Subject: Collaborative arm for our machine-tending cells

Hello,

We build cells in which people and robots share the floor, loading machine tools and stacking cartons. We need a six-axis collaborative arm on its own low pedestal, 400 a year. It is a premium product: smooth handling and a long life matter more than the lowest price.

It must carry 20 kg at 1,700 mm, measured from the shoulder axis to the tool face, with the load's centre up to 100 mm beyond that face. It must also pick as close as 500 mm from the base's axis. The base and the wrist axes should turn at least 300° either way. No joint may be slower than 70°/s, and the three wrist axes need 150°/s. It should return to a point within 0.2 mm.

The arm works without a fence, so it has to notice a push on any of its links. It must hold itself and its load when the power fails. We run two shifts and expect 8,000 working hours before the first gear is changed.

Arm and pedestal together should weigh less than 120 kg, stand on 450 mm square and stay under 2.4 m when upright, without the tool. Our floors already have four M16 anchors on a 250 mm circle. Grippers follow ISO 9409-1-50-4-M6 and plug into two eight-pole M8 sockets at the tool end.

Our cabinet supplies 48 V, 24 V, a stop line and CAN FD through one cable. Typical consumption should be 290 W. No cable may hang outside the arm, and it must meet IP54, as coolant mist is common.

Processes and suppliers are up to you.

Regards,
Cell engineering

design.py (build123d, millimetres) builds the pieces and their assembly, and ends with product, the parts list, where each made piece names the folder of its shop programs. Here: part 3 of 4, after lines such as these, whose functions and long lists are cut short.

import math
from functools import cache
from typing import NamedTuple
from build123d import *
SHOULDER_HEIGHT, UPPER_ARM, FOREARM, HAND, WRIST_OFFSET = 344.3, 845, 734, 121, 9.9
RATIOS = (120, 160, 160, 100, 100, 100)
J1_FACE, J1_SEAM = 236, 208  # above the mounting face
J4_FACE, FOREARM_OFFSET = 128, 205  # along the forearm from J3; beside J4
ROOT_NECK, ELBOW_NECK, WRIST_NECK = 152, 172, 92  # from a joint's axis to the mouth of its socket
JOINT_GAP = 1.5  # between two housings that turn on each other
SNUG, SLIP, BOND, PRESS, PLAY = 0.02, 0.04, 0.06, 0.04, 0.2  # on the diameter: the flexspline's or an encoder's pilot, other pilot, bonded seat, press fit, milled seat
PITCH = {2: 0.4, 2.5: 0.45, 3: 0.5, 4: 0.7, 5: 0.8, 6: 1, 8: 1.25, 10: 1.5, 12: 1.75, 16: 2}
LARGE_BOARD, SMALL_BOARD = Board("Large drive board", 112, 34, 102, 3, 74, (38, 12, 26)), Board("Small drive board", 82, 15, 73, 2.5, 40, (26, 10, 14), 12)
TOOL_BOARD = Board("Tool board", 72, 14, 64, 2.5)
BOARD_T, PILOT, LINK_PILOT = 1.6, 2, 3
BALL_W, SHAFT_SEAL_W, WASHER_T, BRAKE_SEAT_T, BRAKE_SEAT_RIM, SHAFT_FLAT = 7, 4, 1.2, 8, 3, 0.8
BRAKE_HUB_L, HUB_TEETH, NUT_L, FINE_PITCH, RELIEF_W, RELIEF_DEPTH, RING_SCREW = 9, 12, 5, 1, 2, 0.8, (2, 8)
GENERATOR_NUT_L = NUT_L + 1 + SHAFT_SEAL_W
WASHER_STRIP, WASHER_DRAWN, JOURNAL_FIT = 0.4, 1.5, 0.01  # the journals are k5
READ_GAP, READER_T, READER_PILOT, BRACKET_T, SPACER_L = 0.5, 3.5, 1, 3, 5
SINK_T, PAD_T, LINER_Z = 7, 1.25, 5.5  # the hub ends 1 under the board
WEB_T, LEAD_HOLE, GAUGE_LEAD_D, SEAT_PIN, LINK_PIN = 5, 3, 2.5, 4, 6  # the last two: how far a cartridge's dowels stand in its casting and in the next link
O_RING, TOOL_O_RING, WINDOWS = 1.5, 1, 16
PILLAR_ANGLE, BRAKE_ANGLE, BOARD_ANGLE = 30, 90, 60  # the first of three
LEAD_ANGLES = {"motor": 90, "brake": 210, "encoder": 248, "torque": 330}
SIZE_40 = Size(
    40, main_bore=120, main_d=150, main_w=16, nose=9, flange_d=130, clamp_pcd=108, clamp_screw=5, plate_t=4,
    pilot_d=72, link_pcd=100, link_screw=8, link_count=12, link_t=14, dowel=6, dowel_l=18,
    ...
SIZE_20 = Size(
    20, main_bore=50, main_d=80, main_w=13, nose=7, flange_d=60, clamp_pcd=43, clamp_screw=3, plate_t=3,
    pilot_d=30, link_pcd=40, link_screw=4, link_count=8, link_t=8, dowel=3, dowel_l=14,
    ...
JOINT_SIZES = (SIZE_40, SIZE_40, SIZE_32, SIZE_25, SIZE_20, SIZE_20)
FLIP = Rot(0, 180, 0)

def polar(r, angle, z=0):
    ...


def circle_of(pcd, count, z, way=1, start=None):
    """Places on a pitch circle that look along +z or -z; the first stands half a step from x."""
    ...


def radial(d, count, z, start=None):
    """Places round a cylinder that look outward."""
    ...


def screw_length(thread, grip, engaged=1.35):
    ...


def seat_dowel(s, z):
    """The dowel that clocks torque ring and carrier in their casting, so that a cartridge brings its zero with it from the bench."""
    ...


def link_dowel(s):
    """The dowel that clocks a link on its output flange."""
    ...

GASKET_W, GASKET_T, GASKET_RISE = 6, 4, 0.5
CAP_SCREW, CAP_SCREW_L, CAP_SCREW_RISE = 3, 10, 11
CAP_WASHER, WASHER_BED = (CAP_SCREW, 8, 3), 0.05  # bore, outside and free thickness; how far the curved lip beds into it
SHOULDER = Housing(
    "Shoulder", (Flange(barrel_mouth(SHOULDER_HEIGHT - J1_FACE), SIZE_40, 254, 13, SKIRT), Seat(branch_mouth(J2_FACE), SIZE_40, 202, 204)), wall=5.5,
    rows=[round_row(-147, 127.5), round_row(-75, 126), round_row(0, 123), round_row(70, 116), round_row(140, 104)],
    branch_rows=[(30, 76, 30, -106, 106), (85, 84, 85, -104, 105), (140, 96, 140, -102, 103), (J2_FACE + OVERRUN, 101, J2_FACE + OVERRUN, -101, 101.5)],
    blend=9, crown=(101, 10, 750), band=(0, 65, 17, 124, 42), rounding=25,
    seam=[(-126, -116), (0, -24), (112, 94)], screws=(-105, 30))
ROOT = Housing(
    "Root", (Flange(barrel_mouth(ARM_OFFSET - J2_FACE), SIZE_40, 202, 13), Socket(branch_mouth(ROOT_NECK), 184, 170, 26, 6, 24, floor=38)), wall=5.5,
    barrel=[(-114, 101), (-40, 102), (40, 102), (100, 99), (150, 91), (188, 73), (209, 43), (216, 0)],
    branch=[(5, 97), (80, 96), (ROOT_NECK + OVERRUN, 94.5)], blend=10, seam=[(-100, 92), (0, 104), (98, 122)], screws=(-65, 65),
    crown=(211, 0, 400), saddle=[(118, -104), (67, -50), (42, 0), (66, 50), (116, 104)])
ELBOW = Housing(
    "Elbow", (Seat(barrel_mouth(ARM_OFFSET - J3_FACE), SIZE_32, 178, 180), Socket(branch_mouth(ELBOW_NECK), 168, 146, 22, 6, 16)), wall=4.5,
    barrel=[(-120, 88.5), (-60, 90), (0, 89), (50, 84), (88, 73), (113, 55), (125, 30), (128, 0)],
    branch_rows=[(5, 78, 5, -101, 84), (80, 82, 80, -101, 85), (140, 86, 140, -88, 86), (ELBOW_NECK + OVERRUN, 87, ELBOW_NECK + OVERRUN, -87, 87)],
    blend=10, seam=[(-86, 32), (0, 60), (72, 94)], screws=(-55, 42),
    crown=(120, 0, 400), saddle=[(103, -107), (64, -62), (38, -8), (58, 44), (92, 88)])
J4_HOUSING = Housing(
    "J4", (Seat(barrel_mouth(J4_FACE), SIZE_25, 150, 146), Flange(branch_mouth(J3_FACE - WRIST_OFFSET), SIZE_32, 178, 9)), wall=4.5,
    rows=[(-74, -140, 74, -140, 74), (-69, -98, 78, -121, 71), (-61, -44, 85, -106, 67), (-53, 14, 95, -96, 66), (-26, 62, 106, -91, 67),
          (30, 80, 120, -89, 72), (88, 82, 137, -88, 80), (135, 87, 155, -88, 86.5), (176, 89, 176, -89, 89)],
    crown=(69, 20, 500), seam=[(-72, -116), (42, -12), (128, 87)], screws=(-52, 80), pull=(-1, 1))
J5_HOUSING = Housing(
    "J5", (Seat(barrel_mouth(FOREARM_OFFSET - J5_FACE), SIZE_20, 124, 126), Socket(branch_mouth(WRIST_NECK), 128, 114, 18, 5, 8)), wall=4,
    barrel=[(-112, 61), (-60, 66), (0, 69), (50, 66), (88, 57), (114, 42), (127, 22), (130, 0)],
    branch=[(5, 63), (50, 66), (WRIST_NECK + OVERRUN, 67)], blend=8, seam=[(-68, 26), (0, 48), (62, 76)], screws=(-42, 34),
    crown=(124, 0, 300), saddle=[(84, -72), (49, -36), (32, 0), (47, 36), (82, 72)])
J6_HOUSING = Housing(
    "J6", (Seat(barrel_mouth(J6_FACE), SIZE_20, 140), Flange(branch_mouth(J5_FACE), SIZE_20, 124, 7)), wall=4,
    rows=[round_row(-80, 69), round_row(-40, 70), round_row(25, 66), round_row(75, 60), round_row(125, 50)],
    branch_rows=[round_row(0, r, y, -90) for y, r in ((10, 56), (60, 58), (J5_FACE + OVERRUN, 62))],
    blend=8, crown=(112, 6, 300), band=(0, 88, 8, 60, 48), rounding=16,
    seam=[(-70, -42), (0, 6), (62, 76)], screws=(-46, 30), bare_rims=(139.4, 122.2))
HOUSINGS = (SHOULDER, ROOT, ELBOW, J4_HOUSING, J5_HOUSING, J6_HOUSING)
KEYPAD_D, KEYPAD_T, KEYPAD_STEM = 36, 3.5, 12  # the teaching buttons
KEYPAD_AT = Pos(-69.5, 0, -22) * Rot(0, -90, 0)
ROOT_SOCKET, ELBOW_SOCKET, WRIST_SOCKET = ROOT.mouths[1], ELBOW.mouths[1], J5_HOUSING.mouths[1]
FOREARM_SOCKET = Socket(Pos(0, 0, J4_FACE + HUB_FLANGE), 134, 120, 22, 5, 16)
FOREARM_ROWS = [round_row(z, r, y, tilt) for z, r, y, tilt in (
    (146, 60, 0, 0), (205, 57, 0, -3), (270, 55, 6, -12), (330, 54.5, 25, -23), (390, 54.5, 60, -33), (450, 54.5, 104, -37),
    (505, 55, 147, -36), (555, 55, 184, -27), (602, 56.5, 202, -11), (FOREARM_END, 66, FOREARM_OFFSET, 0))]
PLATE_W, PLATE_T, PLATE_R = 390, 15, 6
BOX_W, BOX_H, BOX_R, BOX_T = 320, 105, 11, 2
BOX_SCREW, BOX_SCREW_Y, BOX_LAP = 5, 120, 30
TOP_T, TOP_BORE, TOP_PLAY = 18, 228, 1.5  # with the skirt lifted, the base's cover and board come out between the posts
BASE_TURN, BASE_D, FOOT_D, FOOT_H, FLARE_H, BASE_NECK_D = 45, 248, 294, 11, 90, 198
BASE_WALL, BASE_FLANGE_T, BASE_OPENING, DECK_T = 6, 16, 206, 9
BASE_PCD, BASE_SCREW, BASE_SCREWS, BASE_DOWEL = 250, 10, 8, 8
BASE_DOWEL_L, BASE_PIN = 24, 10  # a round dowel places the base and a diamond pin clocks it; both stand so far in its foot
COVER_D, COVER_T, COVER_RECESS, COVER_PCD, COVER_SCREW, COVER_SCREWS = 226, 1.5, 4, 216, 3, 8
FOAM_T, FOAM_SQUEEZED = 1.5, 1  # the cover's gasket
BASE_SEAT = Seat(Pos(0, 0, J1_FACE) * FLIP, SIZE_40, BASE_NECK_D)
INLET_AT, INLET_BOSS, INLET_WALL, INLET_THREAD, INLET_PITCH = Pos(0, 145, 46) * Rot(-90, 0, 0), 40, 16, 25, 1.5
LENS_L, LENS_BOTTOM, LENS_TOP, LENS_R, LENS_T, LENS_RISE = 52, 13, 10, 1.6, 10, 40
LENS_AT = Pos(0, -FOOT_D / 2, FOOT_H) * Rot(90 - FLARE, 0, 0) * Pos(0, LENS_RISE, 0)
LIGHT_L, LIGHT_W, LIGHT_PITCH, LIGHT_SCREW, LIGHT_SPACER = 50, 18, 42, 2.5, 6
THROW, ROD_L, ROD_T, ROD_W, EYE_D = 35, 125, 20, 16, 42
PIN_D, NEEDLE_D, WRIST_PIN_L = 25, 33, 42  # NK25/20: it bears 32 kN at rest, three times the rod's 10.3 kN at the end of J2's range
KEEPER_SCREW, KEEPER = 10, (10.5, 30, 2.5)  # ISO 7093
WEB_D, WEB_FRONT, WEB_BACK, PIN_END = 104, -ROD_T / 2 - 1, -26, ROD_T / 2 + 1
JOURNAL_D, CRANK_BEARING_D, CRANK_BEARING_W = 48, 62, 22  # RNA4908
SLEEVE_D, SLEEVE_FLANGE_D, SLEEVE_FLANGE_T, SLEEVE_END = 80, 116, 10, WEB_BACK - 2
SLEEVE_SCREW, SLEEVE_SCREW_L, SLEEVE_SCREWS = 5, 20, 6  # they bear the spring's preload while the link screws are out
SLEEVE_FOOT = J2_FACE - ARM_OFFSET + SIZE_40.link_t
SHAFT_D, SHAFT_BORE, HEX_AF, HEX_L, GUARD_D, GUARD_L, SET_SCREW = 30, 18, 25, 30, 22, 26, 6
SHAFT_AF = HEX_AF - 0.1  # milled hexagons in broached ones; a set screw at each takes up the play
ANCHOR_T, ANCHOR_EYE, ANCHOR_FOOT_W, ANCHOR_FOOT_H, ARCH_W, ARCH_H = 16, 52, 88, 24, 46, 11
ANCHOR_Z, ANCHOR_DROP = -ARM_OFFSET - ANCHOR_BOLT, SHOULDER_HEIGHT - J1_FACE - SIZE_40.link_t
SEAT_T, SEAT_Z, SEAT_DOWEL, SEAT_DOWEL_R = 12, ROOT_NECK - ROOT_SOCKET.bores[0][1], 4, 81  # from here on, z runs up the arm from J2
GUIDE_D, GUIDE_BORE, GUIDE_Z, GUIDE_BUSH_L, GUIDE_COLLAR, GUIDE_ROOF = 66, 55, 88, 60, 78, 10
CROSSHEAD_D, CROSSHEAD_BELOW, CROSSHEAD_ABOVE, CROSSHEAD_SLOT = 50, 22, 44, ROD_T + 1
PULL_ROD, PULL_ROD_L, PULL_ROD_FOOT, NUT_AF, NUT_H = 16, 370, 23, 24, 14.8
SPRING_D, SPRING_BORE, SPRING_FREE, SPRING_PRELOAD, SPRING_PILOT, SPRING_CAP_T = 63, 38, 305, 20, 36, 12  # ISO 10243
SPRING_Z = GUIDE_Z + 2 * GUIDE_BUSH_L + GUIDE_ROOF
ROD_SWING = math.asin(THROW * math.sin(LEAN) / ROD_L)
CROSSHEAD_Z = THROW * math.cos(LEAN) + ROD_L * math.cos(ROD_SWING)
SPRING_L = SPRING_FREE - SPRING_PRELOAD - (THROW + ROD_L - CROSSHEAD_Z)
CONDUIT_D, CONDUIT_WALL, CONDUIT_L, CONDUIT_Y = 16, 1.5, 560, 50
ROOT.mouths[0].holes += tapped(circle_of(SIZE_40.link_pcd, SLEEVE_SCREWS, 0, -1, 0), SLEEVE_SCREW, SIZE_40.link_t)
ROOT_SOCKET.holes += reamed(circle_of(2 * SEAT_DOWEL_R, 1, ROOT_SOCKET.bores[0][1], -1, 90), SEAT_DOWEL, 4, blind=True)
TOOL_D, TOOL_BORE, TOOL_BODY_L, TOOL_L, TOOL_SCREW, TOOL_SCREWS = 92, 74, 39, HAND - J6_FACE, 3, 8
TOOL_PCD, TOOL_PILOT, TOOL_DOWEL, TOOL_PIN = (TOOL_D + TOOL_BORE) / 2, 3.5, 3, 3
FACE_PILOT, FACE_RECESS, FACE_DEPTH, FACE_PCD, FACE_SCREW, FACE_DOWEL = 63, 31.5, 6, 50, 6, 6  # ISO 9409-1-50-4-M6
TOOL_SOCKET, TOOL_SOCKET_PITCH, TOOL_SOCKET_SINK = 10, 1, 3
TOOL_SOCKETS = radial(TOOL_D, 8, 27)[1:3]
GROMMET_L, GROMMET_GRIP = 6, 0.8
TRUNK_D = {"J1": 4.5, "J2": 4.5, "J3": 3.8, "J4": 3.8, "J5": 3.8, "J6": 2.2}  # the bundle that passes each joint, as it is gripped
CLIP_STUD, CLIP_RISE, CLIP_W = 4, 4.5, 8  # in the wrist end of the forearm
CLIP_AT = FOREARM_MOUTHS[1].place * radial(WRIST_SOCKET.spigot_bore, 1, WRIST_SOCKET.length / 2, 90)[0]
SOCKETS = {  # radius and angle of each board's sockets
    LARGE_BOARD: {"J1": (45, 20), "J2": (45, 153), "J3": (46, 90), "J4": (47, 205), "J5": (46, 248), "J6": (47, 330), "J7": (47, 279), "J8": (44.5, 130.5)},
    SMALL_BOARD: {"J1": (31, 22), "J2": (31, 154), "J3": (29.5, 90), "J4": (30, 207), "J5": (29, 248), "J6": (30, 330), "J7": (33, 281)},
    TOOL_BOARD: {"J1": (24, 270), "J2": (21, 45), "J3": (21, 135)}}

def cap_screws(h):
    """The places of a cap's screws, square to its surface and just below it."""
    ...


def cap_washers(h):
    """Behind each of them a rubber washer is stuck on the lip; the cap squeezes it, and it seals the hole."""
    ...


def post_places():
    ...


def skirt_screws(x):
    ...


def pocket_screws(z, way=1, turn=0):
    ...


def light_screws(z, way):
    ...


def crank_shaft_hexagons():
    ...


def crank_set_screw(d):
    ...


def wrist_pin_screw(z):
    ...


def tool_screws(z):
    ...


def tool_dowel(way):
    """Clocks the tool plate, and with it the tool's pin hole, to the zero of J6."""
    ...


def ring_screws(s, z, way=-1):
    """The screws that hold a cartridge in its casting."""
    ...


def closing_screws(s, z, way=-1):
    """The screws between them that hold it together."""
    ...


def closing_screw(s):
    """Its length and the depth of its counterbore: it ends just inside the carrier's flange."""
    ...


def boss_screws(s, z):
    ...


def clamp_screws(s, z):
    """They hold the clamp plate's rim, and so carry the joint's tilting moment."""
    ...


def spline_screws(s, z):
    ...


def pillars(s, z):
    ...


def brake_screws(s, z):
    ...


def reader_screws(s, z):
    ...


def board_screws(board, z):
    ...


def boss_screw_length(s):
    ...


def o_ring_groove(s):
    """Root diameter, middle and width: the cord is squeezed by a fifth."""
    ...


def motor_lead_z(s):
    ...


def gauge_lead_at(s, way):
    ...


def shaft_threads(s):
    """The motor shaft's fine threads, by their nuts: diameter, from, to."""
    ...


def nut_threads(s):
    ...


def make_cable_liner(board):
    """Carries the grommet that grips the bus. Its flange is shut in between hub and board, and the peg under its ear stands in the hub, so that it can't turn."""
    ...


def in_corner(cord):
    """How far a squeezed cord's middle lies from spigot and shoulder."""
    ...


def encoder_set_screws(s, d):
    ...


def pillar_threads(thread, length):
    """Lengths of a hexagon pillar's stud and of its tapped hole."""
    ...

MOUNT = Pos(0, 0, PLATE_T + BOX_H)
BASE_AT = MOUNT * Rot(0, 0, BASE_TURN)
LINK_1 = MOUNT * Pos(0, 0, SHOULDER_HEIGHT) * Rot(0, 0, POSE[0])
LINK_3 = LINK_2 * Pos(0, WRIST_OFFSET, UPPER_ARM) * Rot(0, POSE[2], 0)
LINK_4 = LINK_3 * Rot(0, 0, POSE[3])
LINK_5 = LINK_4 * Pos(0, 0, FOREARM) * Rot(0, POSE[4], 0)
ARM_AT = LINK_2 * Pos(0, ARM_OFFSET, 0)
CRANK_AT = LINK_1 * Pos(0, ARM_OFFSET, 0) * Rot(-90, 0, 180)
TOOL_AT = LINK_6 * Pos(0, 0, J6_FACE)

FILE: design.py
HOUSING_AT = {SHOULDER: LINK_1, ROOT: ARM_AT * Rot(-90, 0, 180), ELBOW: ARM_AT * Pos(0, 0, UPPER_ARM) * Rot(-90, 0, 0), J4_HOUSING: LINK_3 * FLIP,
              J5_HOUSING: LINK_4 * Pos(0, FOREARM_OFFSET, FOREARM) * Rot(-90, 0, 0), J6_HOUSING: LINK_5 * FLIP}


def mouth_at(h, k):
    return HOUSING_AT[h] * h.mouths[k].place


LINKS = ("base", "shoulder", "upper arm", "elbow", "forearm", "wrist", "tool flange")
CARTRIDGE_AT = (BASE_AT * BASE_SEAT.place, mouth_at(SHOULDER, 1), mouth_at(ELBOW, 0), mouth_at(J4_HOUSING, 0), mouth_at(J5_HOUSING, 0), mouth_at(J6_HOUSING, 0))
DRIVEN_AT = (mouth_at(SHOULDER, 0), mouth_at(ROOT, 0), mouth_at(J4_HOUSING, 1), LINK_4 * Pos(0, 0, J4_FACE), mouth_at(J6_HOUSING, 1), TOOL_AT)

# ================================================================ Pieces, copies and the order of assembly
CHARCOAL, GREY, BLACK, YELLOW = "#3b3d40 paint", "#8b8b8c paint", "#1f2021 paint", "#e8bb0a paint"
CAST, WROUGHT, STRONG, STEEL, ALLOY = "aluminium A356", "aluminium 6061-T6", "aluminium 7075-T6", "mild steel S235", "alloy steel 42CrMo4"
SCREW_STANDARDS = {"Cap": "ISO4762", "Sunk": "ISO10642", "Button": "ISO7380", "Set": "ISO4026"}
# Cap screws are 12.9, the others 10.9. Every thread in metal, the pull rod's and the round nuts' too, gets a medium locking compound that also seals it.
# The caps' screws have a nylon patch instead, as the compound would crack PC-ABS.
pieces, places, bodies, joins = {}, {}, {LINKS[0]: []}, []


def made(name, material, finish, **more):
    pieces[name] = {"folder": name.lower().replace(" ", "_"), "material": material, "finish": finish, **more}
    return name


def bought(name, sold_as, finish="steel", material="steel", **more):
    pieces[name] = {"bought": sold_as, "finish": finish, "material": material, **more}
    return name


def put(piece, body, place, **joined):
    """Sets a copy on a body and gives its name; glue="Carrier 40-1" joins it to that copy."""
    places.setdefault(piece, []).append(place)
    name = f"{piece}-{len(places[piece])}"
    bodies.setdefault(body, []).append(name)
    joins.extend([name, other, how] for how, other in joined.items())
    return name


def point(frame, *xyz):
    return [round(v, 4) for v in (frame * Pos(Vector(*xyz))).position]


def way(frame, *xyz):
    return [round(v, 7) for v in (frame * Pos(Vector(*xyz))).position - frame.position]


def step(copies, frame, travel):
    """They come in along that frame's z, from the side that the travel's sign gives."""
    return {"put": [copies] if isinstance(copies, str) else list(copies), "from": way(frame, 0, 0, math.copysign(1, travel)), "travel": abs(travel)}


def group(name, steps, frame, travel):
    return [{"group": name, "steps": steps}, step("@" + name, frame, travel)]


def thread(male, d, start, end, pitch=0):
    return {"male": male, "d": d, "pitch": pitch or PITCH[d], "from": list(start), "to": list(end)}


def screws(kind, size, length, body, frame, spots, sink=0):
    """The step that drives screws which all point one way; sink: the depth of their counterbores."""
    piece = bought(f"{kind} screw M{size}x{length}", f"{SCREW_STANDARDS[kind]} M{size}x{length}", "blackened steel")
    return step([put(piece, body, frame * spot * Pos(0, 0, -sink)) for spot in spots], frame * spots[0], length + sink + 5)


def cap_screws_through(size, grip, body, frame, spots, sunk=False):
    sink = (size + 0.5) * sunk
    return screws("Cap", size, screw_length(size, grip - sink), body, frame, spots, sink)


def hex_pillars(size, length, body, frame, spots, metal=("zinc steel", "steel")):
    stud, hole = pillar_threads(size, length)
    piece = bought(f"Pillar M{size}x{length:g}", f"hexagon pillar M{size} x {length:g}, male and female", *metal,
                   threads=[thread(True, size, (0, 0, 0), (0, 0, -stud)), thread(False, size, (0, 0, length), (0, 0, length - hole))])
    return step([put(piece, body, frame * spot) for spot in spots], frame * spots[0], stud + 5)


def dowel(d, length, body, place, into):
    return put(bought(f"Dowel {d}x{length}", f"ISO2338 {d}x{length}"), body, place, press=into)


def diamond_pin(d, length, body, frame, tip, into):
    """Clocks a piece that a pilot on the frame's axis centres. It is pressed in with its lands along the pitch circle, so that it doesn't fight the pilot."""
    place = Plane(tip.position, x_dir=(tip.position.X, tip.position.Y, 0), z_dir=Plane(tip).z_dir).location
    return put(bought(f"Diamond pin {d}x{length}", f"hardened diamond locating pin without shoulder, {d} m6 x {length}"), body, frame * place, press=into)


def grommet(d, bore, body, place, into):
    return put(bought(f"Grommet {d:g}x{bore}", f"split cable grommet {d:g} x {bore} x {GROMMET_L}", "black rubber", "rubber NBR"), body, place, press=into)


def board_on_spacers(name, size, body, frame, spots, height=SPACER_L):
    """A board on short pillars that stand on z = 0 of that frame: its name, and the steps."""
    board = put(made(name, "FR4", "green"), body, frame * Pos(0, 0, height))
    return board, [hex_pillars(size, height, body, frame, spots), step(board, frame, 40), screws("Cap", size, 5, body, frame * Pos(0, 0, height + BOARD_T), spots)]

class Cartridge:
    """The drive of one joint: built and tested on the bench, then screwed into its casting from the output side.
    The wave generator is rigid on its shaft: before the gear is closed, a dial gauge on the shaft must show the carrier's pilot true within 0.02."""

    def __init__(self, k):
        s = self.size = JOINT_SIZES[k]
        self.name, self.at, self.out_at = f"J{k + 1}", CARTRIDGE_AT[k], DRIVEN_AT[k] * FLIP
        self.fixed, self.driven, self.fast, self.ratio = LINKS[k], LINKS[k + 1], f"J{k + 1} rotor", RATIOS[k]
        self.gear = f"strain wave gear set, cup type, size {s.number}, {self.ratio}:1"  # its maker bores and drills it to order, and supplies the output seal
        steps = self.output_end()
        motor = self.motor()
        self.steps = [*motor[:-1], *group(self.name, [*steps, motor[-1], *self.closing(), *self.rear_end()], self.at, -s.z_board - 40),
                      cap_screws_through(s.ring_screw, s.z_seat - JOINT_GAP, self.fixed, self.at, ring_screws(s, JOINT_GAP), sunk=True)]

    def gear_part(self, name, share):
        return bought(f"{name} {self.size.number} i{self.ratio}", self.gear, grams=round(share * self.size.grams["gear"]))

    def output_end(self):
        s, n, at, out = self.size, self.size.number, self.at, self.out_at
        main, grams = f"crossed roller bearing {s.main_bore} x {s.main_d} x {s.main_w}", s.grams["main"]
        self.flange = put(made(f"Output flange {n}", STRONG, "aluminium"), self.driven, out)
        pin = diamond_pin(s.dowel, 2 * LINK_PIN, self.driven, out, link_dowel(s)[0] * Pos(0, 0, LINK_PIN) * FLIP, self.flange)
        inner = put(bought(f"Main bearing inner {n}", main, grams=round(0.4 * grams)), self.driven, out * Pos(0, 0, s.nose), press=self.flange)
        self.outer = put(bought(f"Main bearing outer {n}", main, grams=round(0.6 * grams)), self.fixed, at * Pos(0, 0, s.nose))
        plate = put(made(f"Clamp plate {n}", STRONG, "aluminium"), self.driven, out)
        self.flexspline = put(self.gear_part("Flexspline", 0.14), self.driven, out, glue=self.flange)  # the bond doubles what the screws' friction carries
        self.tube = put(made(f"Cable tube {n}", "steel C45", "steel"), self.driven, out, press=self.flange)
        ring = put(made(f"Torque ring {n}", STRONG, "aluminium"), self.fixed, at)
        gauges = bought(f"Strain gauges {n}", f"oil-proof strain gauge foil, two bridges with amplifiers, 5 V, for a ring of {s.torque_d:g}", "#c8822a plastic", "polyimide", grams=4)
        self.gauges = put(gauges, self.fixed, at, glue=ring)
        spline = put(self.gear_part("Circular spline", 0.42), self.fixed, at)
        return [{"put": [self.flange]}, step(pin, at, -15), step([inner, self.outer], at, 30), step(plate, at, 20),
                screws("Sunk", s.clamp_screw, screw_length(s.clamp_screw, s.z_cup - s.z_flange_back), self.driven, out, clamp_screws(s, s.z_cup)), step(self.flexspline, at, 20),
                screws("Cap", s.boss_screw, boss_screw_length(s), self.driven, out, boss_screws(s, s.z_cup + s.boss_t)),
                step(self.tube, at, 90), step(ring, at, 70), step(self.gauges, at, 50), step(spline, at, 30),
                cap_screws_through(s.spline_screw, s.spline_w, self.fixed, at, spline_screws(s, s.z_gear_end), sunk=True)]

    def ball_bearing(self, z):
        s = self.size
        sold_as, grams = f"sealed ball bearing 68{s.shaft_d // 5:02d}-2RS, {s.shaft_d} x {s.ball_d} x {BALL_W}", s.grams["ball"]
        return [put(bought(f"Ball bearing inner {s.number}", sold_as, grams=round(0.35 * grams)), self.fast, self.at * Pos(0, 0, z), press=self.shaft),
                put(bought(f"Ball bearing outer {s.number}", sold_as, grams=round(0.65 * grams)), self.fixed, self.at * Pos(0, 0, z))]

    def brake_part(self, name, share, body, finish="steel"):
        s = self.size
        sold_as = f"spring-applied holding brake {s.brake_d} with toothed hub, 24 V, {s.brake_nm} N m"
        return put(bought(f"{name} {s.number}", sold_as, finish, grams=round(share * s.grams["brake"])), body, self.at)

    def grease_seal(self, name, bore, d, z, body, seat):
        """Its lip faces the gear."""
        seal = bought(f"{name} seal {self.size.number}", f"radial lip seal {bore} x {d} x {SHAFT_SEAL_W}", "black rubber", "rubber NBR")
        return put(seal, body, self.at * Pos(0, 0, z + SHAFT_SEAL_W) * FLIP, press=seat)

    def motor(self):
        """A mandrel through the hollow shaft guides the magnets into the stator. Both bearings are pressed by their inner rings and slide into their seats."""
        s, n, at = self.size, self.size.number, self.at
        motor, grams = f"frameless servo motor {s.stator_d} x {s.stack}, 48 V, {s.motor_nm} N m", s.grams["motor"]
        fine = lambda male, d, low, high: thread(male, d, (0, 0, low), (0, 0, high), FINE_PITCH)
        carrier = self.carrier = put(made(f"Carrier {n}", WROUGHT, "aluminium"), self.fixed, at)
        self.shaft = put(made(f"Motor shaft {n}", ALLOY, "steel", threads=[fine(True, *t) for t in shaft_threads(s).values()]), self.fast, at)
        nuts = {name: put(made(f"{name} nut {n}", STRONG, "aluminium", threads=[fine(False, *t)]), self.fast, at) for name, t in nut_threads(s).items()}
        self.rotor = put(bought(f"Rotor {n}", motor, "blackened steel", grams=round(0.25 * grams)), self.fast, at * Pos(0, 0, s.z_stack), glue=self.shaft)
        self.stator = put(bought(f"Stator {n}", motor, "copper", grams=round(0.75 * grams)), self.fixed, at, glue=carrier)
        front, rear = self.ball_bearing(s.z_front_bearing), self.ball_bearing(s.z_rear_bearing)
        seal = self.grease_seal("Shaft", s.shaft_d, s.shaft_seal_d, s.z_seal, self.fixed, carrier)
        tube_seal = self.grease_seal("Tube", s.tube_d, s.tube_seal_d, s.z_spline - GENERATOR_NUT_L, self.fast, nuts["Generator"])
        washer = bought(f"Wave washer {n}", f"bearing preload wave washer {s.ball_d}, 3 high when free", material="spring steel", flexible=True)
        washer = put(washer, self.fixed, at * Pos(0, 0, s.z_washer - (WASHER_DRAWN - WASHER_T) / 2))
        seat = put(made(f"Brake seat {n}", WROUGHT, "aluminium"), self.fixed, at)
        self.generator = put(self.gear_part("Wave generator", 0.34), self.fast, at)
        rim = s.z_carrier_end + BRAKE_SEAT_RIM
        rotor = group(f"{self.name} rotor", [{"put": [self.shaft]}, step(self.rotor, at, 80), step(nuts["Rotor"], at, 50), step(front, at, -45)], at, 100)
        posts = hex_pillars(s.small_screw, round(s.z_bracket - rim), self.fixed, at, pillars(s, rim), ("aluminium", "aluminium"))
        self.pillar = posts["put"][0]
        steps = [{"put": [carrier]}, step(seal, at, 70), step(washer, at, 70), step(self.stator, at, 60), rotor[1], step(seat, at, 40), posts, step(rear, at, 40),
                 step(self.brake_part("Brake hub", 0.05, self.fast), at, 30), step(nuts["Shaft"], at, 20),
                 step(self.generator, at, -60), step(nuts["Generator"], at, -40), step(tube_seal, at, -40)]
        return [rotor[0], *group(f"{self.name} motor", steps, at, s.z_tube_end)]

    def closing(self):
        s, n, at = self.size, self.size.number, self.at
        (root, middle, _), (length, sink) = o_ring_groove(s), closing_screw(s)
        ring = put(made(f"Clamp ring {n}", STRONG, "aluminium"), self.fixed, at, press=self.outer)
        seal = bought(f"Output seal {n}", f"radial lip seal {s.flange_d} x {s.seal_d} x {s.nose - 3}", "black rubber", "rubber NBR")
        seal = put(seal, self.fixed, at * Pos(0, 0, JOINT_GAP), press=ring)
        o_ring = put(bought(f"O ring {n}", f"ORING {math.floor(root)}x{O_RING}", "black rubber", "rubber NBR"), self.fixed, at * Pos(0, 0, middle))
        pin = diamond_pin(s.dowel, s.dowel_l, self.fixed, at, seat_dowel(s, s.z_seat + SEAT_PIN)[0], self.carrier)
        potting = bought("Lead potting", "oil-proof silicone potting compound", "black rubber", "silicone")  # seals the gauges' wires in the web
        potting = put(potting, self.fixed, at * gauge_lead_at(s, 1)[0], glue=self.carrier)
        return [step(pin, at, 25), step(ring, at, -35), screws("Cap", s.small_screw, length, self.fixed, at, closing_screws(s, JOINT_GAP), sink),
                step(seal, at, -20), step(o_ring, at, -30), {"put": [potting], "in_place": "poured"}]

    def rear_end(self):
        s, n, at, out = self.size, self.size.number, self.at, self.out_at
        encoder, kind = f"dual absolute magnetic ring encoder {s.reader_d}, a BiSS port for each ring, 20 bit, 5 V", s.board.name.split()[0]
        tapped_holes = lambda size, spots, depth: [thread(False, size, point(p, 0, 0, 0), point(p, 0, 0, -depth)) for p in spots]
        self.brake, disc = self.brake_part("Brake", 0.88, self.fixed, "blackened steel"), self.brake_part("Brake disc", 0.07, self.fast)
        motor_ring = bought(f"Motor encoder ring {n}", encoder, grams=s.shaft_d, threads=tapped_holes(RING_SCREW[0], encoder_set_screws(s, s.track_d), (s.track_d - s.end_d) / 2))
        set_screws = [screws("Set", *RING_SCREW, self.fast, at, [spot]) for spot in encoder_set_screws(s, s.end_d - SNUG + 2 * RING_SCREW[1])]
        output_ring = put(bought(f"Output encoder ring {n}", encoder, grams=s.tube_d // 4), self.driven, out, press=self.tube)
        head = bought(f"Encoder head {n}", encoder, "black plastic", "plastic", grams=s.reader_d // 4, threads=tapped_holes(2, reader_screws(s, s.z_bracket), READER_T))
        self.head = put(head, self.fixed, at)
        floor = at * Pos(0, 0, s.z_bracket)
        top = floor * Pos(0, 0, BRACKET_T)
        bracket = put(made(f"Reader bracket {n}", WROUGHT, "aluminium"), self.fixed, floor)
        thin = f"sealed ball bearing 67{s.tube_d // 5 if s.tube_d > 15 else 2:02d}-2RS, {s.tube_d} x {s.thin_d} x {s.thin_w}"
        bearing = [put(bought(f"Tube bearing inner {n}", thin), self.driven, out * Pos(0, 0, s.z_tube_bearing)),
                   put(bought(f"Tube bearing outer {n}", thin), self.fixed, at * Pos(0, 0, s.z_tube_bearing), press=bracket)]
        reader = [{"put": [bracket]}, step(bearing, at, -10), step(self.head, at, -10), cap_screws_through(2, BRACKET_T, self.fixed, top, reader_screws(s, 0))]
        liner = put(made(f"{kind} cable liner", "acetal (POM)", "white plastic"), self.fixed, floor)
        pad = bought(f"{kind} thermal pad", "self-adhesive thermal gap pad {} x {} x {}".format(*s.board.pad[:2], PAD_T), "light blue rubber", "silicone")
        pad = put(pad, self.fixed, floor * Pos(0, s.board.pad[2], (SINK_T + BRACKET_T + SPACER_L) / 2), glue=bracket)
        self.board, mounting = board_on_spacers(s.board.name, s.board.screw, self.fixed, top, board_screws(s.board, 0))
        if self.name != "J2":  # the bus is gripped where it enters; it leaves through a loose rubber eye, so that it twists over its whole run and touches no edge
            outlet = grommet(s.tube_bore, s.tube_bore - 4, self.driven, out * Pos(0, 0, -LINK_PILOT), self.flange)
            self.grommet = grommet(s.board.bore - 3, TRUNK_D[self.name], self.fixed, floor * Pos(0, 0, LINER_Z + s.board.grip_rise), liner)
            mounting += [step(outlet, at, -20), step(self.grommet, at, 20)]
        return [step([self.brake, disc], at, 50), cap_screws_through(s.small_screw, s.brake_l, self.fixed, at, brake_screws(s, s.z_brake_end)),
                step(put(motor_ring, self.fast, at), at, 25), *set_screws, step(output_ring, at, 20), *group(f"{self.name} reader", reader, at, 20),
                cap_screws_through(s.small_screw, BRACKET_T, self.fixed, top, pillars(s, 0)), step([liner, pad], at, 20), *mounting]


def link_screws(k, spots=None, over=0):
    """The ring of screws that holds a link on the output of joint k."""
    s = JOINT_SIZES[k]
    ring = circle_of(s.link_pcd, s.link_count, s.link_t + over)
    return cap_screws_through(s.link_screw, s.link_t + over, LINKS[k + 1], DRIVEN_AT[k], [ring[i] for i in spots] if spots else ring)


def housing(h, body):
    return put(made(f"{h.name} housing", CAST, CHARCOAL), body, HOUSING_AT[h])


def trim_ring(k, casting, kind="silver", finish="#dcdcdc paint"):
    return step(put(made(f"J{k + 1} {kind} ring", WROUGHT, finish), LINKS[k], CARTRIDGE_AT[k] * Pos(0, 0, JOINT_GAP), glue=casting), CARTRIDGE_AT[k], -20)


def corner_ring(name, spigot_d, body, mouth, cord=O_RING):
    return put(bought(f"{name} O ring", f"ORING {math.floor(spigot_d)}x{cord}", "black rubber", "rubber NBR"), body, mouth * Pos(0, 0, in_corner(cord)))


def collar(name, body, at, casting):
    return put(made(f"{name} collar", "rubber EPDM", "#343638 rubber"), body, at, press=casting)


def socket_screws(socket, body, at, band, slide):
    """The collar waits on the slim part of the arm while the screws are driven, and is then slid over them; the order names it only then"""
    length = screw_length(socket.screw, socket.wall)
    return [*[screws("Sunk", socket.screw, length, body, at, [spot]) for spot in socket.screws], step(band, at, slide)]


def capping(h, body):
    at = HOUSING_AT[h]
    pull = at * Plane((0, 0, 0), z_dir=h.pull).location
    gasket = bought(f"{h.name} gasket", f"self-adhesive closed-cell EPDM foam strip {GASKET_W} x {GASKET_T}, cut for the {h.name} cap", "black rubber", "foam")
    gasket, cap = put(gasket, body, at, glue=f"{h.name} housing-1"), put(made(f"{h.name} cap", "PC-ABS", CHARCOAL), body, at)
    washer = bought("Sealing washer", "self-adhesive rubber washer {} x {} x {}".format(*CAP_WASHER), "black rubber", "rubber EPDM")
    washers = [step(put(washer, body, at * spot, glue=f"{h.name} housing-1"), at * spot, 5) for spot in cap_washers(h)]
    return [{"put": [gasket], "in_place": "wound"}, *washers, step(cap, pull, 240), *[screws("Sunk", CAP_SCREW, CAP_SCREW_L, body, at, [spot]) for spot in cap_screws(h)]]


def build_base():
    """Floor plate, posts and top are one weldment. The base is fitted out, and the pedestal is screwed under it on the bench, through the floor plate.
    The skirt comes down last. Lifted, it rests turned on the top's corners, and a spanner reaches the floor anchors' nuts from the four open sides."""
    on, box = LINKS[0], Pos(0, 0, PLATE_T)
    floor = put(made("Floor plate", STEEL, BLACK), on, Pos())
    top = put(made("Pedestal top", STEEL, BLACK), on, MOUNT * Pos(0, 0, -TOP_T))
    posts = [put(made("Pedestal post", STEEL, BLACK), on, box * p, weld=floor) for p in post_places()]  # MIG fillet welds
    joins.extend([top, post, "weld"] for post in posts)
    round_tip, diamond_tip = circle_of(BASE_PCD, 2, BASE_PIN, -1, 0)
    pins = [dowel(BASE_DOWEL, BASE_DOWEL_L, on, BASE_AT * round_tip, top), diamond_pin(BASE_DOWEL, BASE_DOWEL_L, on, BASE_AT, diamond_tip, top)]
    front = put(made("Front skirt", "steel DC01", YELLOW), on, box)
    rear = put(made("Rear skirt", "steel DC01", YELLOW), on, box, weld=front)  # TIG butt welds, ground flush
    base = put(made("Base", CAST, GREY), on, BASE_AT)
    window = BASE_AT * LENS_AT * Pos(0, 0, -LENS_T)
    lens = put(made("Status lens", "acrylic", "#2ee62e plastic"), on, window, glue=base)
    inlet = bought("Base connector", "M23 hybrid receptacle, 8 poles and earth on its shell, 28 A", "zinc steel", "brass", grams=70,
                   threads=[thread(True, INLET_THREAD, (0, 0, 0), (0, 0, -12), INLET_PITCH)])
    cover_at = BASE_AT * Pos(0, 0, COVER_RECESS - FOAM_SQUEEZED - COVER_T)
    gasket = put(made("Base gasket", "foam", "black rubber"), on, BASE_AT * Pos(0, 0, COVER_RECESS - (FOAM_SQUEEZED + FOAM_T) / 2))  # closed-cell EPDM
    _, lighting = board_on_spacers("Light board", LIGHT_SCREW, on, window * FLIP, light_screws(0, 1), LIGHT_SPACER)
    inward = [way(window, 0, 0, -8), way(BASE_AT, 0, 70, 0), [0, 0, -100]]
    fitted = [{"put": [base]}, step(lens, window, 20), *[{"put": s["put"], "path": inward} for s in lighting],
              step(put(inlet, on, BASE_AT * INLET_AT), BASE_AT * INLET_AT, 20), *J[0].steps[-2:],
              step(gasket, MOUNT, -20), step(put(made("Base cover", "aluminium 5052-H32", "aluminium"), on, cover_at), MOUNT, -20),
              screws("Button", COVER_SCREW, screw_length(COVER_SCREW, COVER_T), on, cover_at, circle_of(COVER_PCD, COVER_SCREWS, 0, -1, 0))]
    pedestal = group("pedestal", [{"put": [floor]}, step(posts, MOUNT, 20), step(top, MOUNT, 20), step(pins, MOUNT, 30)], MOUNT, -30)
    fitted += [pedestal[1], {**cap_screws_through(BASE_SCREW, TOP_T, on, MOUNT, circle_of(BASE_PCD, BASE_SCREWS, -TOP_T, -1)), "travel": PLATE_T + BOX_H + 25},
               cap_screws_through(BASE_SCREW, BASE_FLANGE_T, on, BASE_AT, pocket_screws(BASE_FLANGE_T))]
    return [*J[0].steps[:-2], pedestal[0], {"group": "base", "steps": fitted}, {"put": ["@base"]},
            *group("skirt", [{"put": [front]}, step(rear, MOUNT, BOX_H + 10)], MOUNT, BOX_H + J1_FACE + 20),
            screws("Button", BOX_SCREW, screw_length(BOX_SCREW, BOX_T), on, box, skirt_screws(BOX_W / 2))]


def build_shoulder():
    casting = housing(SHOULDER, LINKS[1])
    return [step(casting, LINK_1, 50), link_screws(0, [i for i in range(SIZE_40.link_count) if i not in ANCHOR_SPOTS]), trim_ring(1, casting), *J[1].steps]


def build_crank():
    """Crank, shaft and anchor belong to the shoulder; the root turns round them on two needle bearings.
    To reach J1 or J2, the upper arm comes off whole, upright, with its spring still loaded: the bus is unplugged, the anchor's set screw loosened,
    and the link screws are taken out through the root's cap; the two behind the rod come first, with the arm leaning."""
    still, arm, at = LINKS[1], LINKS[2], CRANK_AT
    sleeve = put(made("Crank sleeve", STRONG, "aluminium"), arm, HOUSING_AT[ROOT])
    crank = put(made("Crank", "case-hardening steel 16MnCr5", "blackened steel"), still, at)
    shaft = put(made("Crank shaft", ALLOY, "blackened steel"), still, at)
    anchor_at = at * Pos(0, 0, ANCHOR_Z - ANCHOR_T / 2)
    anchor = put(made("Crank anchor", "steel C45", "blackened steel"), still, anchor_at)
    bearing = bought("Crank bearing", f"needle roller bearing RNA4908, {JOURNAL_D} x {CRANK_BEARING_D} x {CRANK_BEARING_W}, filled with solid grease", grams=140)
    near, far = (put(bearing, arm, at * Pos(0, 0, z), press=sleeve) for z in (SLEEVE_FOOT - LINK_PILOT, SLEEVE_END - CRANK_BEARING_W))
    guard = grommet(SHAFT_BORE, 12, still, at * Pos(0, 0, WEB_FRONT + GUARD_L - GROMMET_L), shaft)
    J[1].grommet = grommet(SHAFT_BORE, TRUNK_D["J2"], still, at * Pos(0, 0, crank_shaft_hexagons()[0][0] + 1), shaft)
    tip = SHAFT_AF + 2 * 12
    return [*group("crank sleeve", [{"put": [sleeve]}, step(near, at, -30), step(far, at, 30)], at, 240),
            screws("Cap", SLEEVE_SCREW, SLEEVE_SCREW_L, arm, HOUSING_AT[ROOT], circle_of(SIZE_40.link_pcd, SLEEVE_SCREWS, SLEEVE_FOOT + SLEEVE_FLANGE_T, 1, 0)),
            link_screws(1, over=SLEEVE_FLANGE_T),
            *group("crank", [{"put": [crank]}, step(shaft, at, -120), step(guard, at, 20), {**screws("Set", SET_SCREW, 12, still, at, crank_set_screw(tip)), "travel": 25}], at, 480),
            {"put": [anchor], "path": [way(at, 0, 0, -ANCHOR_T - 3), way(at, 0, 200, 0)]}, link_screws(0, ANCHOR_SPOTS, ANCHOR_FOOT_H),
            screws("Set", SET_SCREW, 12, still, anchor_at, radial(tip, 1, ANCHOR_T / 2, 90)), step(J[1].grommet, at, -20)]


def build_spring(root):
    """Rod and crosshead are hooked on the crank pin; seat, guide and spring follow over them, and the nuts set the preload."""
    arm, at, slider = LINKS[2], ARM_AT, "pull rod"
    crosshead = put(made("Crosshead", "steel C45", "steel", threads=[thread(False, PULL_ROD, (0, 0, CROSSHEAD_ABOVE), (0, 0, CROSSHEAD_BELOW))]), slider, CROSSHEAD_AT)
    rod_at = CROSSHEAD_AT * Rot(0, math.degrees(ROD_SWING), 0) * Rot(90, 0, 0) * Pos(0, 0, -ROD_T / 2)
    rod = put(made("Connecting rod", ALLOY, "blackened steel"), "connecting rod", rod_at)
    needle = bought(f"Needle bearing {PIN_D}", f"needle roller bearing NK{PIN_D}/{ROD_T}, {PIN_D} x {NEEDLE_D} x {ROD_T}, filled with solid grease", grams=42)
    needles = [put(needle, "connecting rod", rod_at * Pos(0, y), press=rod) for y in (0, -ROD_L)]
    pin = put(made("Wrist pin", "bearing steel 100Cr6", "steel"), slider, rod_at * Pos(0, 0, (ROD_T - WRIST_PIN_L) / 2), press=crosshead)
    lock = screws("Set", SET_SCREW, 8, slider, CROSSHEAD_AT, wrist_pin_screw(PIN_D / 2 + 8))
    pin_end = CRANK_AT * Pos(0, THROW, PIN_END)
    keeper = put(bought("Keeper washer", "large washer ISO 7093 {} x {} x {}".format(*KEEPER)), LINKS[1], pin_end)
    stud = put(bought("Pull rod", f"ROD M{PULL_ROD}x{PULL_ROD_L}"), slider, CROSSHEAD_AT * Pos(0, 0, PULL_ROD_FOOT + PULL_ROD_L))
    key = dowel(SEAT_DOWEL, 12, arm, at * Pos(0, SEAT_DOWEL_R, SEAT_Z - 4), root)
    plate = put(made("Seat plate", STRONG, "aluminium"), arm, at * Pos(0, 0, SEAT_Z))
    guide = put(made("Crosshead guide", STRONG, "aluminium"), arm, at, glue=plate)
    bush = bought("Guide bush", f"PTFE-lined plain bush {CROSSHEAD_D} x {GUIDE_BORE} x {GUIDE_BUSH_L}", "bronze", "bronze", grams=185)  # sold over size, drawn as fitted
    bushes = [put(bush, arm, at * Pos(0, 0, GUIDE_Z + k * GUIDE_BUSH_L), press=guide) for k in (1, 0)]
    conduit = put(made("Cable conduit", "aluminium 6063-T6", "aluminium"), arm, CONDUIT_AT, glue=plate)
    low, high = J[1].conduit_grommets = [grommet(CONDUIT_D - 2 * CONDUIT_WALL, TRUNK_D["J2"], arm, CONDUIT_AT * Pos(0, 0, z), conduit) for z in (0, CONDUIT_L - GROMMET_L)]
    spring = bought("Compensator spring", f"die spring ISO 10243, heavy, {SPRING_D} x {SPRING_FREE} free, 128 N/mm", "red paint", "spring steel", grams=2600)
    spring = put(spring, arm, at * Pos(0, 0, SPRING_Z))
    top = at * Pos(0, 0, SPRING_Z + SPRING_L)
    cap = put(made("Spring cap", STRONG, "aluminium"), slider, top)
    nuts = [put(bought("Preload nut", f"ISO4032 M{PULL_ROD}"), slider, top * Pos(0, 0, SPRING_CAP_T + k * NUT_H)) for k in (0, 1)]
    return [{"group": "rods", "steps": [{"put": [rod]}, step(needles, rod_at, 25), step(crosshead, at, 50), step(pin, rod_at, 50), lock, step(stud, at, 30)]},
            {"put": ["@rods"], "path": [way(at, 0, 22, 0), way(at, 0, 0, 160)]},
            step(keeper, pin_end, 20), cap_screws_through(KEEPER_SCREW, KEEPER[2], LINKS[1], pin_end, [Pos(0, 0, KEEPER[2])]), step(key, at, 50),
            *group("spring seat", [{"put": [plate]}, step(guide, at, 50), *[step(b, at, -130) for b in bushes], step(conduit, at, 20), step(low, at, -20), step(high, at, 20)], at, 480),
            step(spring, at, 340), step(cap, at, 200), *[step(nut, at, 50) for nut in nuts]]


def build_upper_arm():
    arm, low, high = LINKS[2], mouth_at(ROOT, 1), mouth_at(ELBOW, 1)
    root = housing(ROOT, arm)
    tube = put(made("Upper arm tube", CAST, GREY), arm, ARM_AT * Pos(0, 0, ROOT_NECK))
    elbow = housing(ELBOW, arm)
    bands = collar("Root", arm, low, root), collar("Elbow", arm, high, elbow)
    rings = corner_ring("Root", ROOT_SOCKET.spigot_d, arm, low), corner_ring("Elbow", ELBOW_SOCKET.spigot_d, arm, high)
    return [step(root, DRIVEN_AT[1], 30), *build_crank(), *build_spring(root), *group("tube", [{"put": [tube]}, step(rings[0], low, 30)], ARM_AT, 580),
            *socket_screws(ROOT_SOCKET, arm, low, bands[0], -580), step(rings[1], high, 30),
            *group("elbow", [{"put": [elbow]}, trim_ring(2, elbow)], ARM_AT, 40), *socket_screws(ELBOW_SOCKET, arm, high, bands[1], -30), *J[2].steps]


def build_forearm():
    arm, low, high = LINKS[4], LINK_4 * FOREARM_SOCKET.place, mouth_at(J5_HOUSING, 1)
    hub = put(made("Forearm hub", WROUGHT, BLACK), arm, DRIVEN_AT[3])
    forearm = put(made("Forearm", CAST, CHARCOAL), arm, LINK_4)
    wrist = housing(J5_HOUSING, arm)
    bands = collar("Forearm", arm, low, forearm), collar("Wrist", arm, high, wrist)
    rings = corner_ring("Forearm", FOREARM_SOCKET.spigot_d, arm, low), corner_ring("Wrist", WRIST_SOCKET.spigot_d, arm, high)
    clip = bought("Cable clip", f"cable clip {TRUNK_D['J4']} on an M{CLIP_STUD} stud", "black plastic", "nylon PA6", threads=[thread(True, CLIP_STUD, (0, 0, 0), (0, 0, CLIP_W))])
    clip = put(clip, arm, LINK_4 * CLIP_AT)
    casting = housing(J4_HOUSING, LINKS[3])
    return [step(casting, DRIVEN_AT[2], 30), link_screws(2), trim_ring(3, casting, "trim", CHARCOAL), *J[3].steps, step(hub, LINK_4, 20), link_screws(3), step(rings[0], low, 30),
            step(forearm, LINK_4, 40), *socket_screws(FOREARM_SOCKET, arm, low, bands[0], 40), step(clip, LINK_4 * CLIP_AT, -15), step(rings[1], high, 30),
            *group("J5 housing", [{"put": [wrist]}, trim_ring(4, wrist)], LINK_4, 40), *socket_screws(WRIST_SOCKET, arm, high, bands[1], -30), *J[4].steps]


def build_wrist():
    casting, on, pad_at = housing(J6_HOUSING, LINKS[5]), LINKS[6], HOUSING_AT[J6_HOUSING] * KEYPAD_AT
    pad = put(bought("Keypad", f"sealed keypad {KEYPAD_D}, five keys, I2C, 5 V", "#2a2b2d rubber", "plastic", grams=12), LINKS[5], pad_at, glue=casting)
    body = put(made("Flange body", WROUGHT, CHARCOAL), on, TOOL_AT)
    halo = put(made("Light ring", "acrylic", "white plastic"), on, TOOL_AT, glue=body)
    socket = bought("Tool socket", "M8 panel socket, 8 poles, 1.5 A, with leads", "blackened steel", "brass", grams=6,
                    threads=[thread(True, TOOL_SOCKET, (0, 0, 0), (0, 0, -7), TOOL_SOCKET_PITCH)])
    sockets = [step(put(socket, on, TOOL_AT * p * Pos(0, 0, -TOOL_SOCKET_SINK)), TOOL_AT * p, 15) for p in TOOL_SOCKETS]
    plate = put(made("Tool plate", STRONG, "aluminium"), on, TOOL_AT)
    pin = diamond_pin(TOOL_DOWEL, 8, on, TOOL_AT, tool_dowel(1)[0] * Pos(0, 0, TOOL_PIN) * FLIP, body)
    ring = corner_ring("Tool", TOOL_BORE, on, TOOL_AT * Pos(0, 0, TOOL_BODY_L) * FLIP, TOOL_O_RING)
    board, mounting = board_on_spacers(TOOL_BOARD.name, TOOL_BOARD.screw, on, TOOL_AT * Pos(0, 0, SIZE_20.link_t), board_screws(TOOL_BOARD, 0))
    grip = J[5].tool_grommet = grommet(TOOL_BOARD.bore, TRUNK_D["J6"], on, TOOL_AT * Pos(0, 0, SIZE_20.link_t + SPACER_L + (BOARD_T - GROMMET_L) / 2), board)
    return [step(casting, DRIVEN_AT[4], 30), {**link_screws(4), "travel": 80}, step(pad, pad_at, 15), *J[5].steps,
            *group("flange", [{"put": [body]}, step(pin, TOOL_AT, 10), step(halo, TOOL_AT, -20), *sockets], TOOL_AT, 20), link_screws(5),
            *mounting, step(grip, TOOL_AT, 15), *group("tool plate", [{"put": [plate]}, step(ring, TOOL_AT, -10)], TOOL_AT, 20),
            cap_screws_through(TOOL_SCREW, TOOL_L - FACE_DEPTH - TOOL_BODY_L, on, TOOL_AT, tool_screws(TOOL_L - FACE_DEPTH), sunk=True)]


ANCHOR_SPOTS = (7, 10)  # the two of the shoulder's screws that also hold the anchor
CROSSHEAD_AT, CONDUIT_AT = ARM_AT * Pos(0, 0, CROSSHEAD_Z), ARM_AT * Pos(0, CONDUIT_Y, SEAT_Z)
J = [Cartridge(k) for k in range(6)]

# ================================================================ Wiring
# The controller stands in a cabinet of its own; all rails come in at the base connector and pass from drive to drive through the hollow shafts.
# They are safety extra-low voltages, fused in the controller, which also holds the braking resistor. The connector's shell earths the base.
#   +48V   10 A slow fuse, 40 A peak, two wires each way: the half bridges of the six drive boards, which feed the motors from their sockets J3.
#   +24V   3.5 A fuse: the tool board with 2 A for the tool, and the drives' logic (12, 5 and 3.3 V are made on each) while +48V is off.
#   STOP   24 V, 3.15 A fuse: feeds the six brakes (socket J4, two switches in series) and enables the gate drivers.
#   Wrist  J3's drive feeds J4 to J6 and the tool from its socket J8, behind fuses of 5 A slow (+48V), 3 A (+24V) and 1.25 A (STOP). Their 9.25 A return on two AWG20
#          and two 5 A contacts, and one +48V wire alone bears its fuse. The brakes of J1 to J3 each have a 1 A fuse on their board.
#   CAN    CAN FD at 5 Mbit/s on a twisted pair: links the six drives and the tool board, which ends it.
#   +5V    of each board: encoder (J5), both torque bridges (J6), and on J7 the base's light (first drive) or the keypad (last drive).
# The stop button on the pendant opens two channels in the controller, for a stop of category 1: the drives brake the arm under power, and at standstill,
# or after 0.5 s at the latest, a safety relay opens STOP. The brakes close in 25 ms, while the drives hold for 60 ms more; the contactor in +48V opens last.
# If the mains fail, STOP opens at once and the controller's capacitors bridge that time.
# The bus is of loose fine-stranded wires, gripped on both sides of each joint. A full turn twists the stretch on the axis by 1,750 degrees a metre in J1 (its AWG18 bears 2,020),
# 2,050 in J4 and 2,190 in J5 (AWG20: 2,550), and 2,170 in J6 (AWG22: 2,990). As on other hollow-shaft arms its crimped contacts are threaded first, and then pushed into their housing.
POWER_WIRES = (("AWG18", 5), ("AWG18", 5), ("AWG18", 4), ("AWG20", 2.5), ("AWG20", 1.7), ("AWG20", 1))  # into each drive: size, amps a wire
MOTOR_WIRES = {40: ("AWG16", 11), 32: ("AWG18", 6.7), 25: ("AWG20", 4.6), 20: ("AWG24", 2.2)}  # two wires a phase, at the joint's lasting torque
CAN_H, CAN_L = ("AWG26 yellow twisted", 0.05), ("AWG26 green twisted", 0.05)  # laid up with each other, a turn in 20 mm, without a jacket: 120 ohms
FUSED = {"+48V": "WRIST_48V", "+24V": "WRIST_24V", "STOP": "WRIST_STOP"}  # the nets behind the large board's fuses
BRAKE_AMPS = {40: 0.6, 32: 0.45, 25: 0.35, 20: 0.25}
CUT_LENGTHS = {  # free lengths from end to hold to end
    "motor 40": [145], "motor 32": [135], "motor 25": [125], "motor 20": [125], "brake 40": [80], "brake 32": [70], "brake 25": [70], "brake 20": [70],
    "encoder 40": [80], "encoder 32": [70], "encoder 25": [60], "encoder 20": [55], "torque 40": [65, 100], "torque 32": [55, 90], "torque 25": [50, 90], "torque 20": [45, 85],
    "Supply": [85, 140, 100], "Bus J1 to J2": [95, 450, 100], "Bus J2 to J3": [105, 490, 570, 95, 110], "Bus J3 to J4": [95, 355, 80], "Bus J4 to J5": [60, 787, 100],
    "Bus J5 to J6": [60, 277, 80], "Bus J6 to tool": [58, 168, 42], "Base light": [75], "Keypad": [110, 85], "Tool socket": [25]}


def socket_of(board, ref, **more):
    return {"board": board, "ref": ref, **more}


def own_leads(copy, frame, at, out):
    return {"on": copy, "by": "lead", "at": point(frame, at), "out": way(frame, out)}


def taped(copy, frame, at, along, **more):
    return {"by": "tape", "on": copy, "at": point(frame, at), "along": way(frame, along), **more}


def harness(name, after, ends, via, wires, holds=None, cut_as=None):
    """A bundle between two ends. via: holds, and points that the fitter leads it by. wires: net, pin, pin, size, amps."""
    stops = ["a", *via, "b"]
    held = [k for k, stop in enumerate(stops) if isinstance(stop, str)]
    laid = {"low": {"in": "Cable conduit-1"}}  # from that hold on
    runs = [{"via": [stops[start], length, *stops[start + 1:end + 1]], **laid.get(stops[start], {})} for start, end, length in zip(held, held[1:], CUT_LENGTHS[cut_as or name])]
    grade = "PTFE flex" if any(net == "CANH" for net, *_ in wires) else "PTFE"
    return {"name": name, "after": after, "ends": dict(zip("ab", ends)), "holds": holds or {}, "runs": runs,
            "wires": [[net, f"a.{first}", f"b.{second}", f"{size} {grade}", amps] for net, first, second, size, amps in wires]}


def signal_wires(nets, size="AWG28", amps=0.1):
    colours = iter(("white", "yellow", "green", "blue", "grey", "violet"))
    colour = lambda net: "black" if net == "GND" else "red" if net[0] == "+" else next(colours)
    return [(net, pin, pin, f"{size} {colour(net)}", amps) for pin, net in enumerate(nets.split(), 1)]


def bus_wires(k, fused=False):
    """The wires into drive k; fused: they start at the fused socket of the drive before."""
    size, amps = POWER_WIRES[k]
    stop = "AWG22" if JOINT_SIZES[k].board is LARGE_BOARD else "AWG24"
    lines = [("+48V", f"{size} red", amps)] * 2 + [("+24V", "AWG22 orange", 3.5 - k / 4), ("CANH", *CAN_H)]
    lines += [("GND", f"{size} black", amps + 1.5)] * 2 + [("STOP", f"{stop} violet", round(sum(BRAKE_AMPS[s.number] for s in JOINT_SIZES[k:]), 2)), ("CANL", *CAN_L)]
    return [(f"{FUSED[net]}>{net}" if fused and net in FUSED else net, pin, pin, *wire) for pin, (net, *wire) in enumerate(lines, 1)]


def over_the_edge(j, ref, angle, r):
    """Points that lead a cable past a drive board's edge, at that radius and angle, and in a bow down into one of its sockets."""
    s = j.size
    socket = polar(*SOCKETS[s.board][ref])
    height = s.z_board + (17 if ref > "J3" else 38 if s.board is LARGE_BOARD else 29)
    return [point(j.at, polar(r, angle, s.z_board)), point(j.at, polar(r, angle, height - 9)), point(j.at, (polar(r, angle) + socket) / 2 + Vector(0, 0, height))]


def cartridge_leads(j):
    """Motor, brake, encoder and gauges come with their wires, which are plugged in on the bench."""
    s, (size, amps) = j.size, MOTOR_WIRES[j.size.number]
    edge = max(s.board.d, s.motor_d) / 2 + (1 if s is SIZE_20 else 2.5)
    phases = [(f"MOTOR_{phase}", pin, pin, f"{size} {colour}", amps) for pin, (phase, colour) in enumerate([("U", "brown"), ("V", "black"), ("W", "grey")] * 2, 1)]
    leads = {"motor": (j.stator, "J3", s.stator_d / 2 - 2, motor_lead_z(s), edge + 7, phases),
             "brake": (j.brake, "J4", s.brake_d / 2, s.z_brake_end - 4, edge, signal_wires("BRAKE_FEED BRAKE" if s.board is LARGE_BOARD else "STOP BRAKE", "AWG26", BRAKE_AMPS[s.number])),
             "encoder": (j.head, "J5", s.reader_d / 2, s.z_bracket - READER_T / 2, edge, signal_wires("+5V GND CLOCK_A DATA_A CLOCK_B DATA_B")),
             "torque": (j.gauges, "J6", s.gauge_lead_r, s.z_spline + 4, edge, signal_wires("+5V GND TORQUE_A TORQUE_B"))}
    for kind, (unit, ref, r, z, clear_r, wires) in leads.items():
        angle = LEAD_ANGLES[kind]
        start = own_leads(unit, j.at, polar(r, angle, z), (0, 0, 1) if kind == "torque" else polar(1, angle))
        leaving = polar(r, angle, s.z_web + 10) if kind == "torque" else polar(clear_r - 2, angle, z + 1)
        holds = {"wall": taped(j.carrier, j.at, polar(s.motor_d / 2 + 1.1, angle, s.z_stack_end), (0, 0, 1))} if kind == "torque" else {}
        plug = socket_of(j.board, ref, fitted_in_place=kind in ("motor", "torque"))  # these two are threaded through the carrier first
        if kind == "motor" and s is SIZE_40:
            plug["amps"] = 13  # Mini-Fit Plus HCS contacts
        yield harness(f"{j.name} {kind}", j.board, (start, plug), [point(j.at, leaving), *holds, *over_the_edge(j, ref, angle, clear_r)], wires, holds, f"{kind} {s.number}")


def grommet_hold(copy):
    piece, number = copy.rsplit("-", 1)
    place = places[piece][int(number) - 1]
    return {"by": copy, "at": point(place, 0, 0, GROMMET_L / 2), "along": way(place, 0, 0, 1)}


def arrival(j):
    """The last hold of the bus before a drive, and the way from it to the socket: a tie on a pillar, or a hold in the neck where the drive lies deep."""
    s = j.size
    if j.name in NECK_HOLDS:
        hold, z = NECK_HOLDS[j.name]
        socket, top = polar(*SOCKETS[s.board]["J1"]), s.z_board + (42 if s.board is LARGE_BOARD else 32)
        return hold, ["last", point(j.at, 10, s.board.d / 2 + 10, z), point(j.at, socket + (-10, 18, top))]
    r = s.pillar_pcd / 2 + s.pillar_af / 2 + 3.5
    tie = {"tie": j.pillar, "at": point(j.at, polar(r, PILLAR_ANGLE, s.z_brake + 12)), "along": way(j.at, 0, 0, 1), "after": "@" + j.name}
    return tie, [point(j.at, polar(r + 2, PILLAR_ANGLE + 5, s.z_carrier_end)), "last", *over_the_edge(j, "J1", PILLAR_ANGLE, max(r + 2, s.board.d / 2 + 5))]


def trunk(k):
    """The bus from the drive of joint k, through its hollow shaft, to the next drive. Its loose wires twist along the shaft."""
    j, onward = J[k], J[k + 1]
    s, (tie, last) = j.size, arrival(onward)
    fused = s.board is not onward.size.board
    outlet = "J8" if fused else "J2"
    holds, socket = {"inlet": grommet_hold(j.grommet), "last": tie}, polar(*SOCKETS[s.board][outlet])
    height = s.z_board + (68 if k == 1 else 44 if s.board is LARGE_BOARD else 32)
    via = [point(j.at, socket / 2 + Vector(0, 0, height)), "inlet", point(j.at, 0, 0, -s.link_t - 4)]
    if k == 1:
        holds |= {name: grommet_hold(copy) for name, copy in zip(("low", "high"), j.conduit_grommets)}
        via += [point(ARM_AT, 0, 20, 0), point(ARM_AT, 0, CONDUIT_Y, 35), "low", "high"]
    if k == 3:
        via += [point(LINK_4, 0, (row[0] + row[2]) / 2, (row[1] + row[3]) / 2) for row in FOREARM_ROWS[1:-2]]
    via += [point(onward.at, *spot) for spot in APPROACH.get(k, ())]
    ends = socket_of(j.board, outlet, keyed="bus in and bus out are wired alike"), socket_of(onward.board, "J1", after="@" + onward.name, fitted_in_place=True, keyed="as bus out")
    return harness(f"Bus {j.name} to {onward.name}", j.grommet, ends, via + last, bus_wires(k + 1, fused), holds)


APPROACH = {0: [(40, -74, 160), (80, -30, 118), (78, 15, 112)], 2: [(10, 110, 110), (32, 56, 88)], 4: [(20, 52, 76)]}  # in the next cartridge's frame
NECK_HOLDS = {"J3": (taped("Elbow housing-1", HOUSING_AT[ELBOW], (0, 92, 75.5), (0, -1, 0), after="@elbow"), 187),
              "J5": ({"by": "Cable clip-1", "at": point(LINK_4 * CLIP_AT, 0, 0, -CLIP_RISE), "along": way(LINK_4, 0, 0, 1), "after": "Cable clip-1"}, 147)}


def wiring():
    first, last, inlet, keys = J[0], J[5], BASE_AT * INLET_AT, HOUSING_AT[J6_HOUSING] * KEYPAD_AT
    tie, to_socket = arrival(first)
    supply = harness("Supply", "@J1", (own_leads("Base connector-1", inlet, (0, 0, -12), (0, 0, -1)), socket_of(first.board, "J1", keyed="as bus out")),
                     [point(inlet, 0, 0, -30), "wall", *to_socket], bus_wires(0),
                     {"wall": taped("Base-1", BASE_AT, (0, BASE_D / 2 - BASE_WALL - 2.5, FLARE_H + 15), (0, 0, 1)), "last": tie})
    light = harness("Base light", "@J1", (socket_of(first.board, "J7"), socket_of("Light board-1", "J1")), [point(BASE_AT, 0, -70, 36)], signal_wires("+5V GND SCL>LIGHT"))
    keypad = harness("Keypad", "@J6", (own_leads("Keypad-1", keys, (0, 0, -KEYPAD_T - 4), (0, 0, -1)), socket_of(last.board, "J7")),
                     [point(keys, 0, 0, -18), point(last.at, polar(48, 230, 68)), "wall", *over_the_edge(last, "J7", 281, 44)], signal_wires("+5V GND SCL SDA"),
                     {"wall": taped(last.carrier, last.at, polar(last.size.motor_d / 2 + 1.1, 281, last.size.z_stack_end), (0, 0, 1))})
    tool_wires = [("+24V", 3, 1, "AWG22 orange", 2.2), ("GND", 5, 2, "AWG22 black", 2.2), ("CANH", 4, 3, *CAN_H), ("CANL", 8, 4, *CAN_L)]
    bow = polar(*SOCKETS[SMALL_BOARD]["J2"]) / 2 + Vector(0, 0, last.size.z_board + 30)
    tool = harness("Bus J6 to tool", last.grommet, (socket_of(last.board, "J2", keyed="as bus in"), socket_of("Tool board-1", "J1", after="Tool board-1", fitted_in_place=True)),
                   [point(last.at, bow), "inlet", point(TOOL_AT, 0, 0, 0), "outlet", point(TOOL_AT, 0, -12, 32)], tool_wires,
                   {"inlet": grommet_hold(last.grommet), "outlet": grommet_hold(last.tool_grommet) | {"after": last.tool_grommet}})
    sockets = [harness(f"Tool socket {k}", "Tool board-1", (own_leads(f"Tool socket-{k}", TOOL_AT * place, (0, 0, -TOOL_SOCKET_SINK - 7), (0, 0, -1)), socket_of("Tool board-1", f"J{k + 1}")),
                       [], signal_wires(f"IN{n} OUT{n} OUT{n + 1} OUT{n + 2} +24V_J{k + 1} IN{n + 2} IN{n + 1} GND", "AWG26", 1), cut_as="Tool socket")
               for k, n, place in zip((1, 2), (1, 4), TOOL_SOCKETS)]
    return [*[lead for j in J for lead in cartridge_leads(j)], supply, *map(trunk, range(5)), tool, light, keypad, *sockets]


def copies(name, piece):
    return [place * piece for place in places[name]]


if __name__ == "__main__":
    order = [*build_base(), *build_shoulder(), *build_upper_arm(), *build_forearm(), *build_wrist()]
    order += [s for h, k in zip(HOUSINGS, (1, 2, 2, 3, 4, 5)) for s in capping(h, LINKS[k])]

    assembly = Compound(children=[
        *copies("Large cable liner", make_cable_liner(LARGE_BOARD)),  # Large cable liner
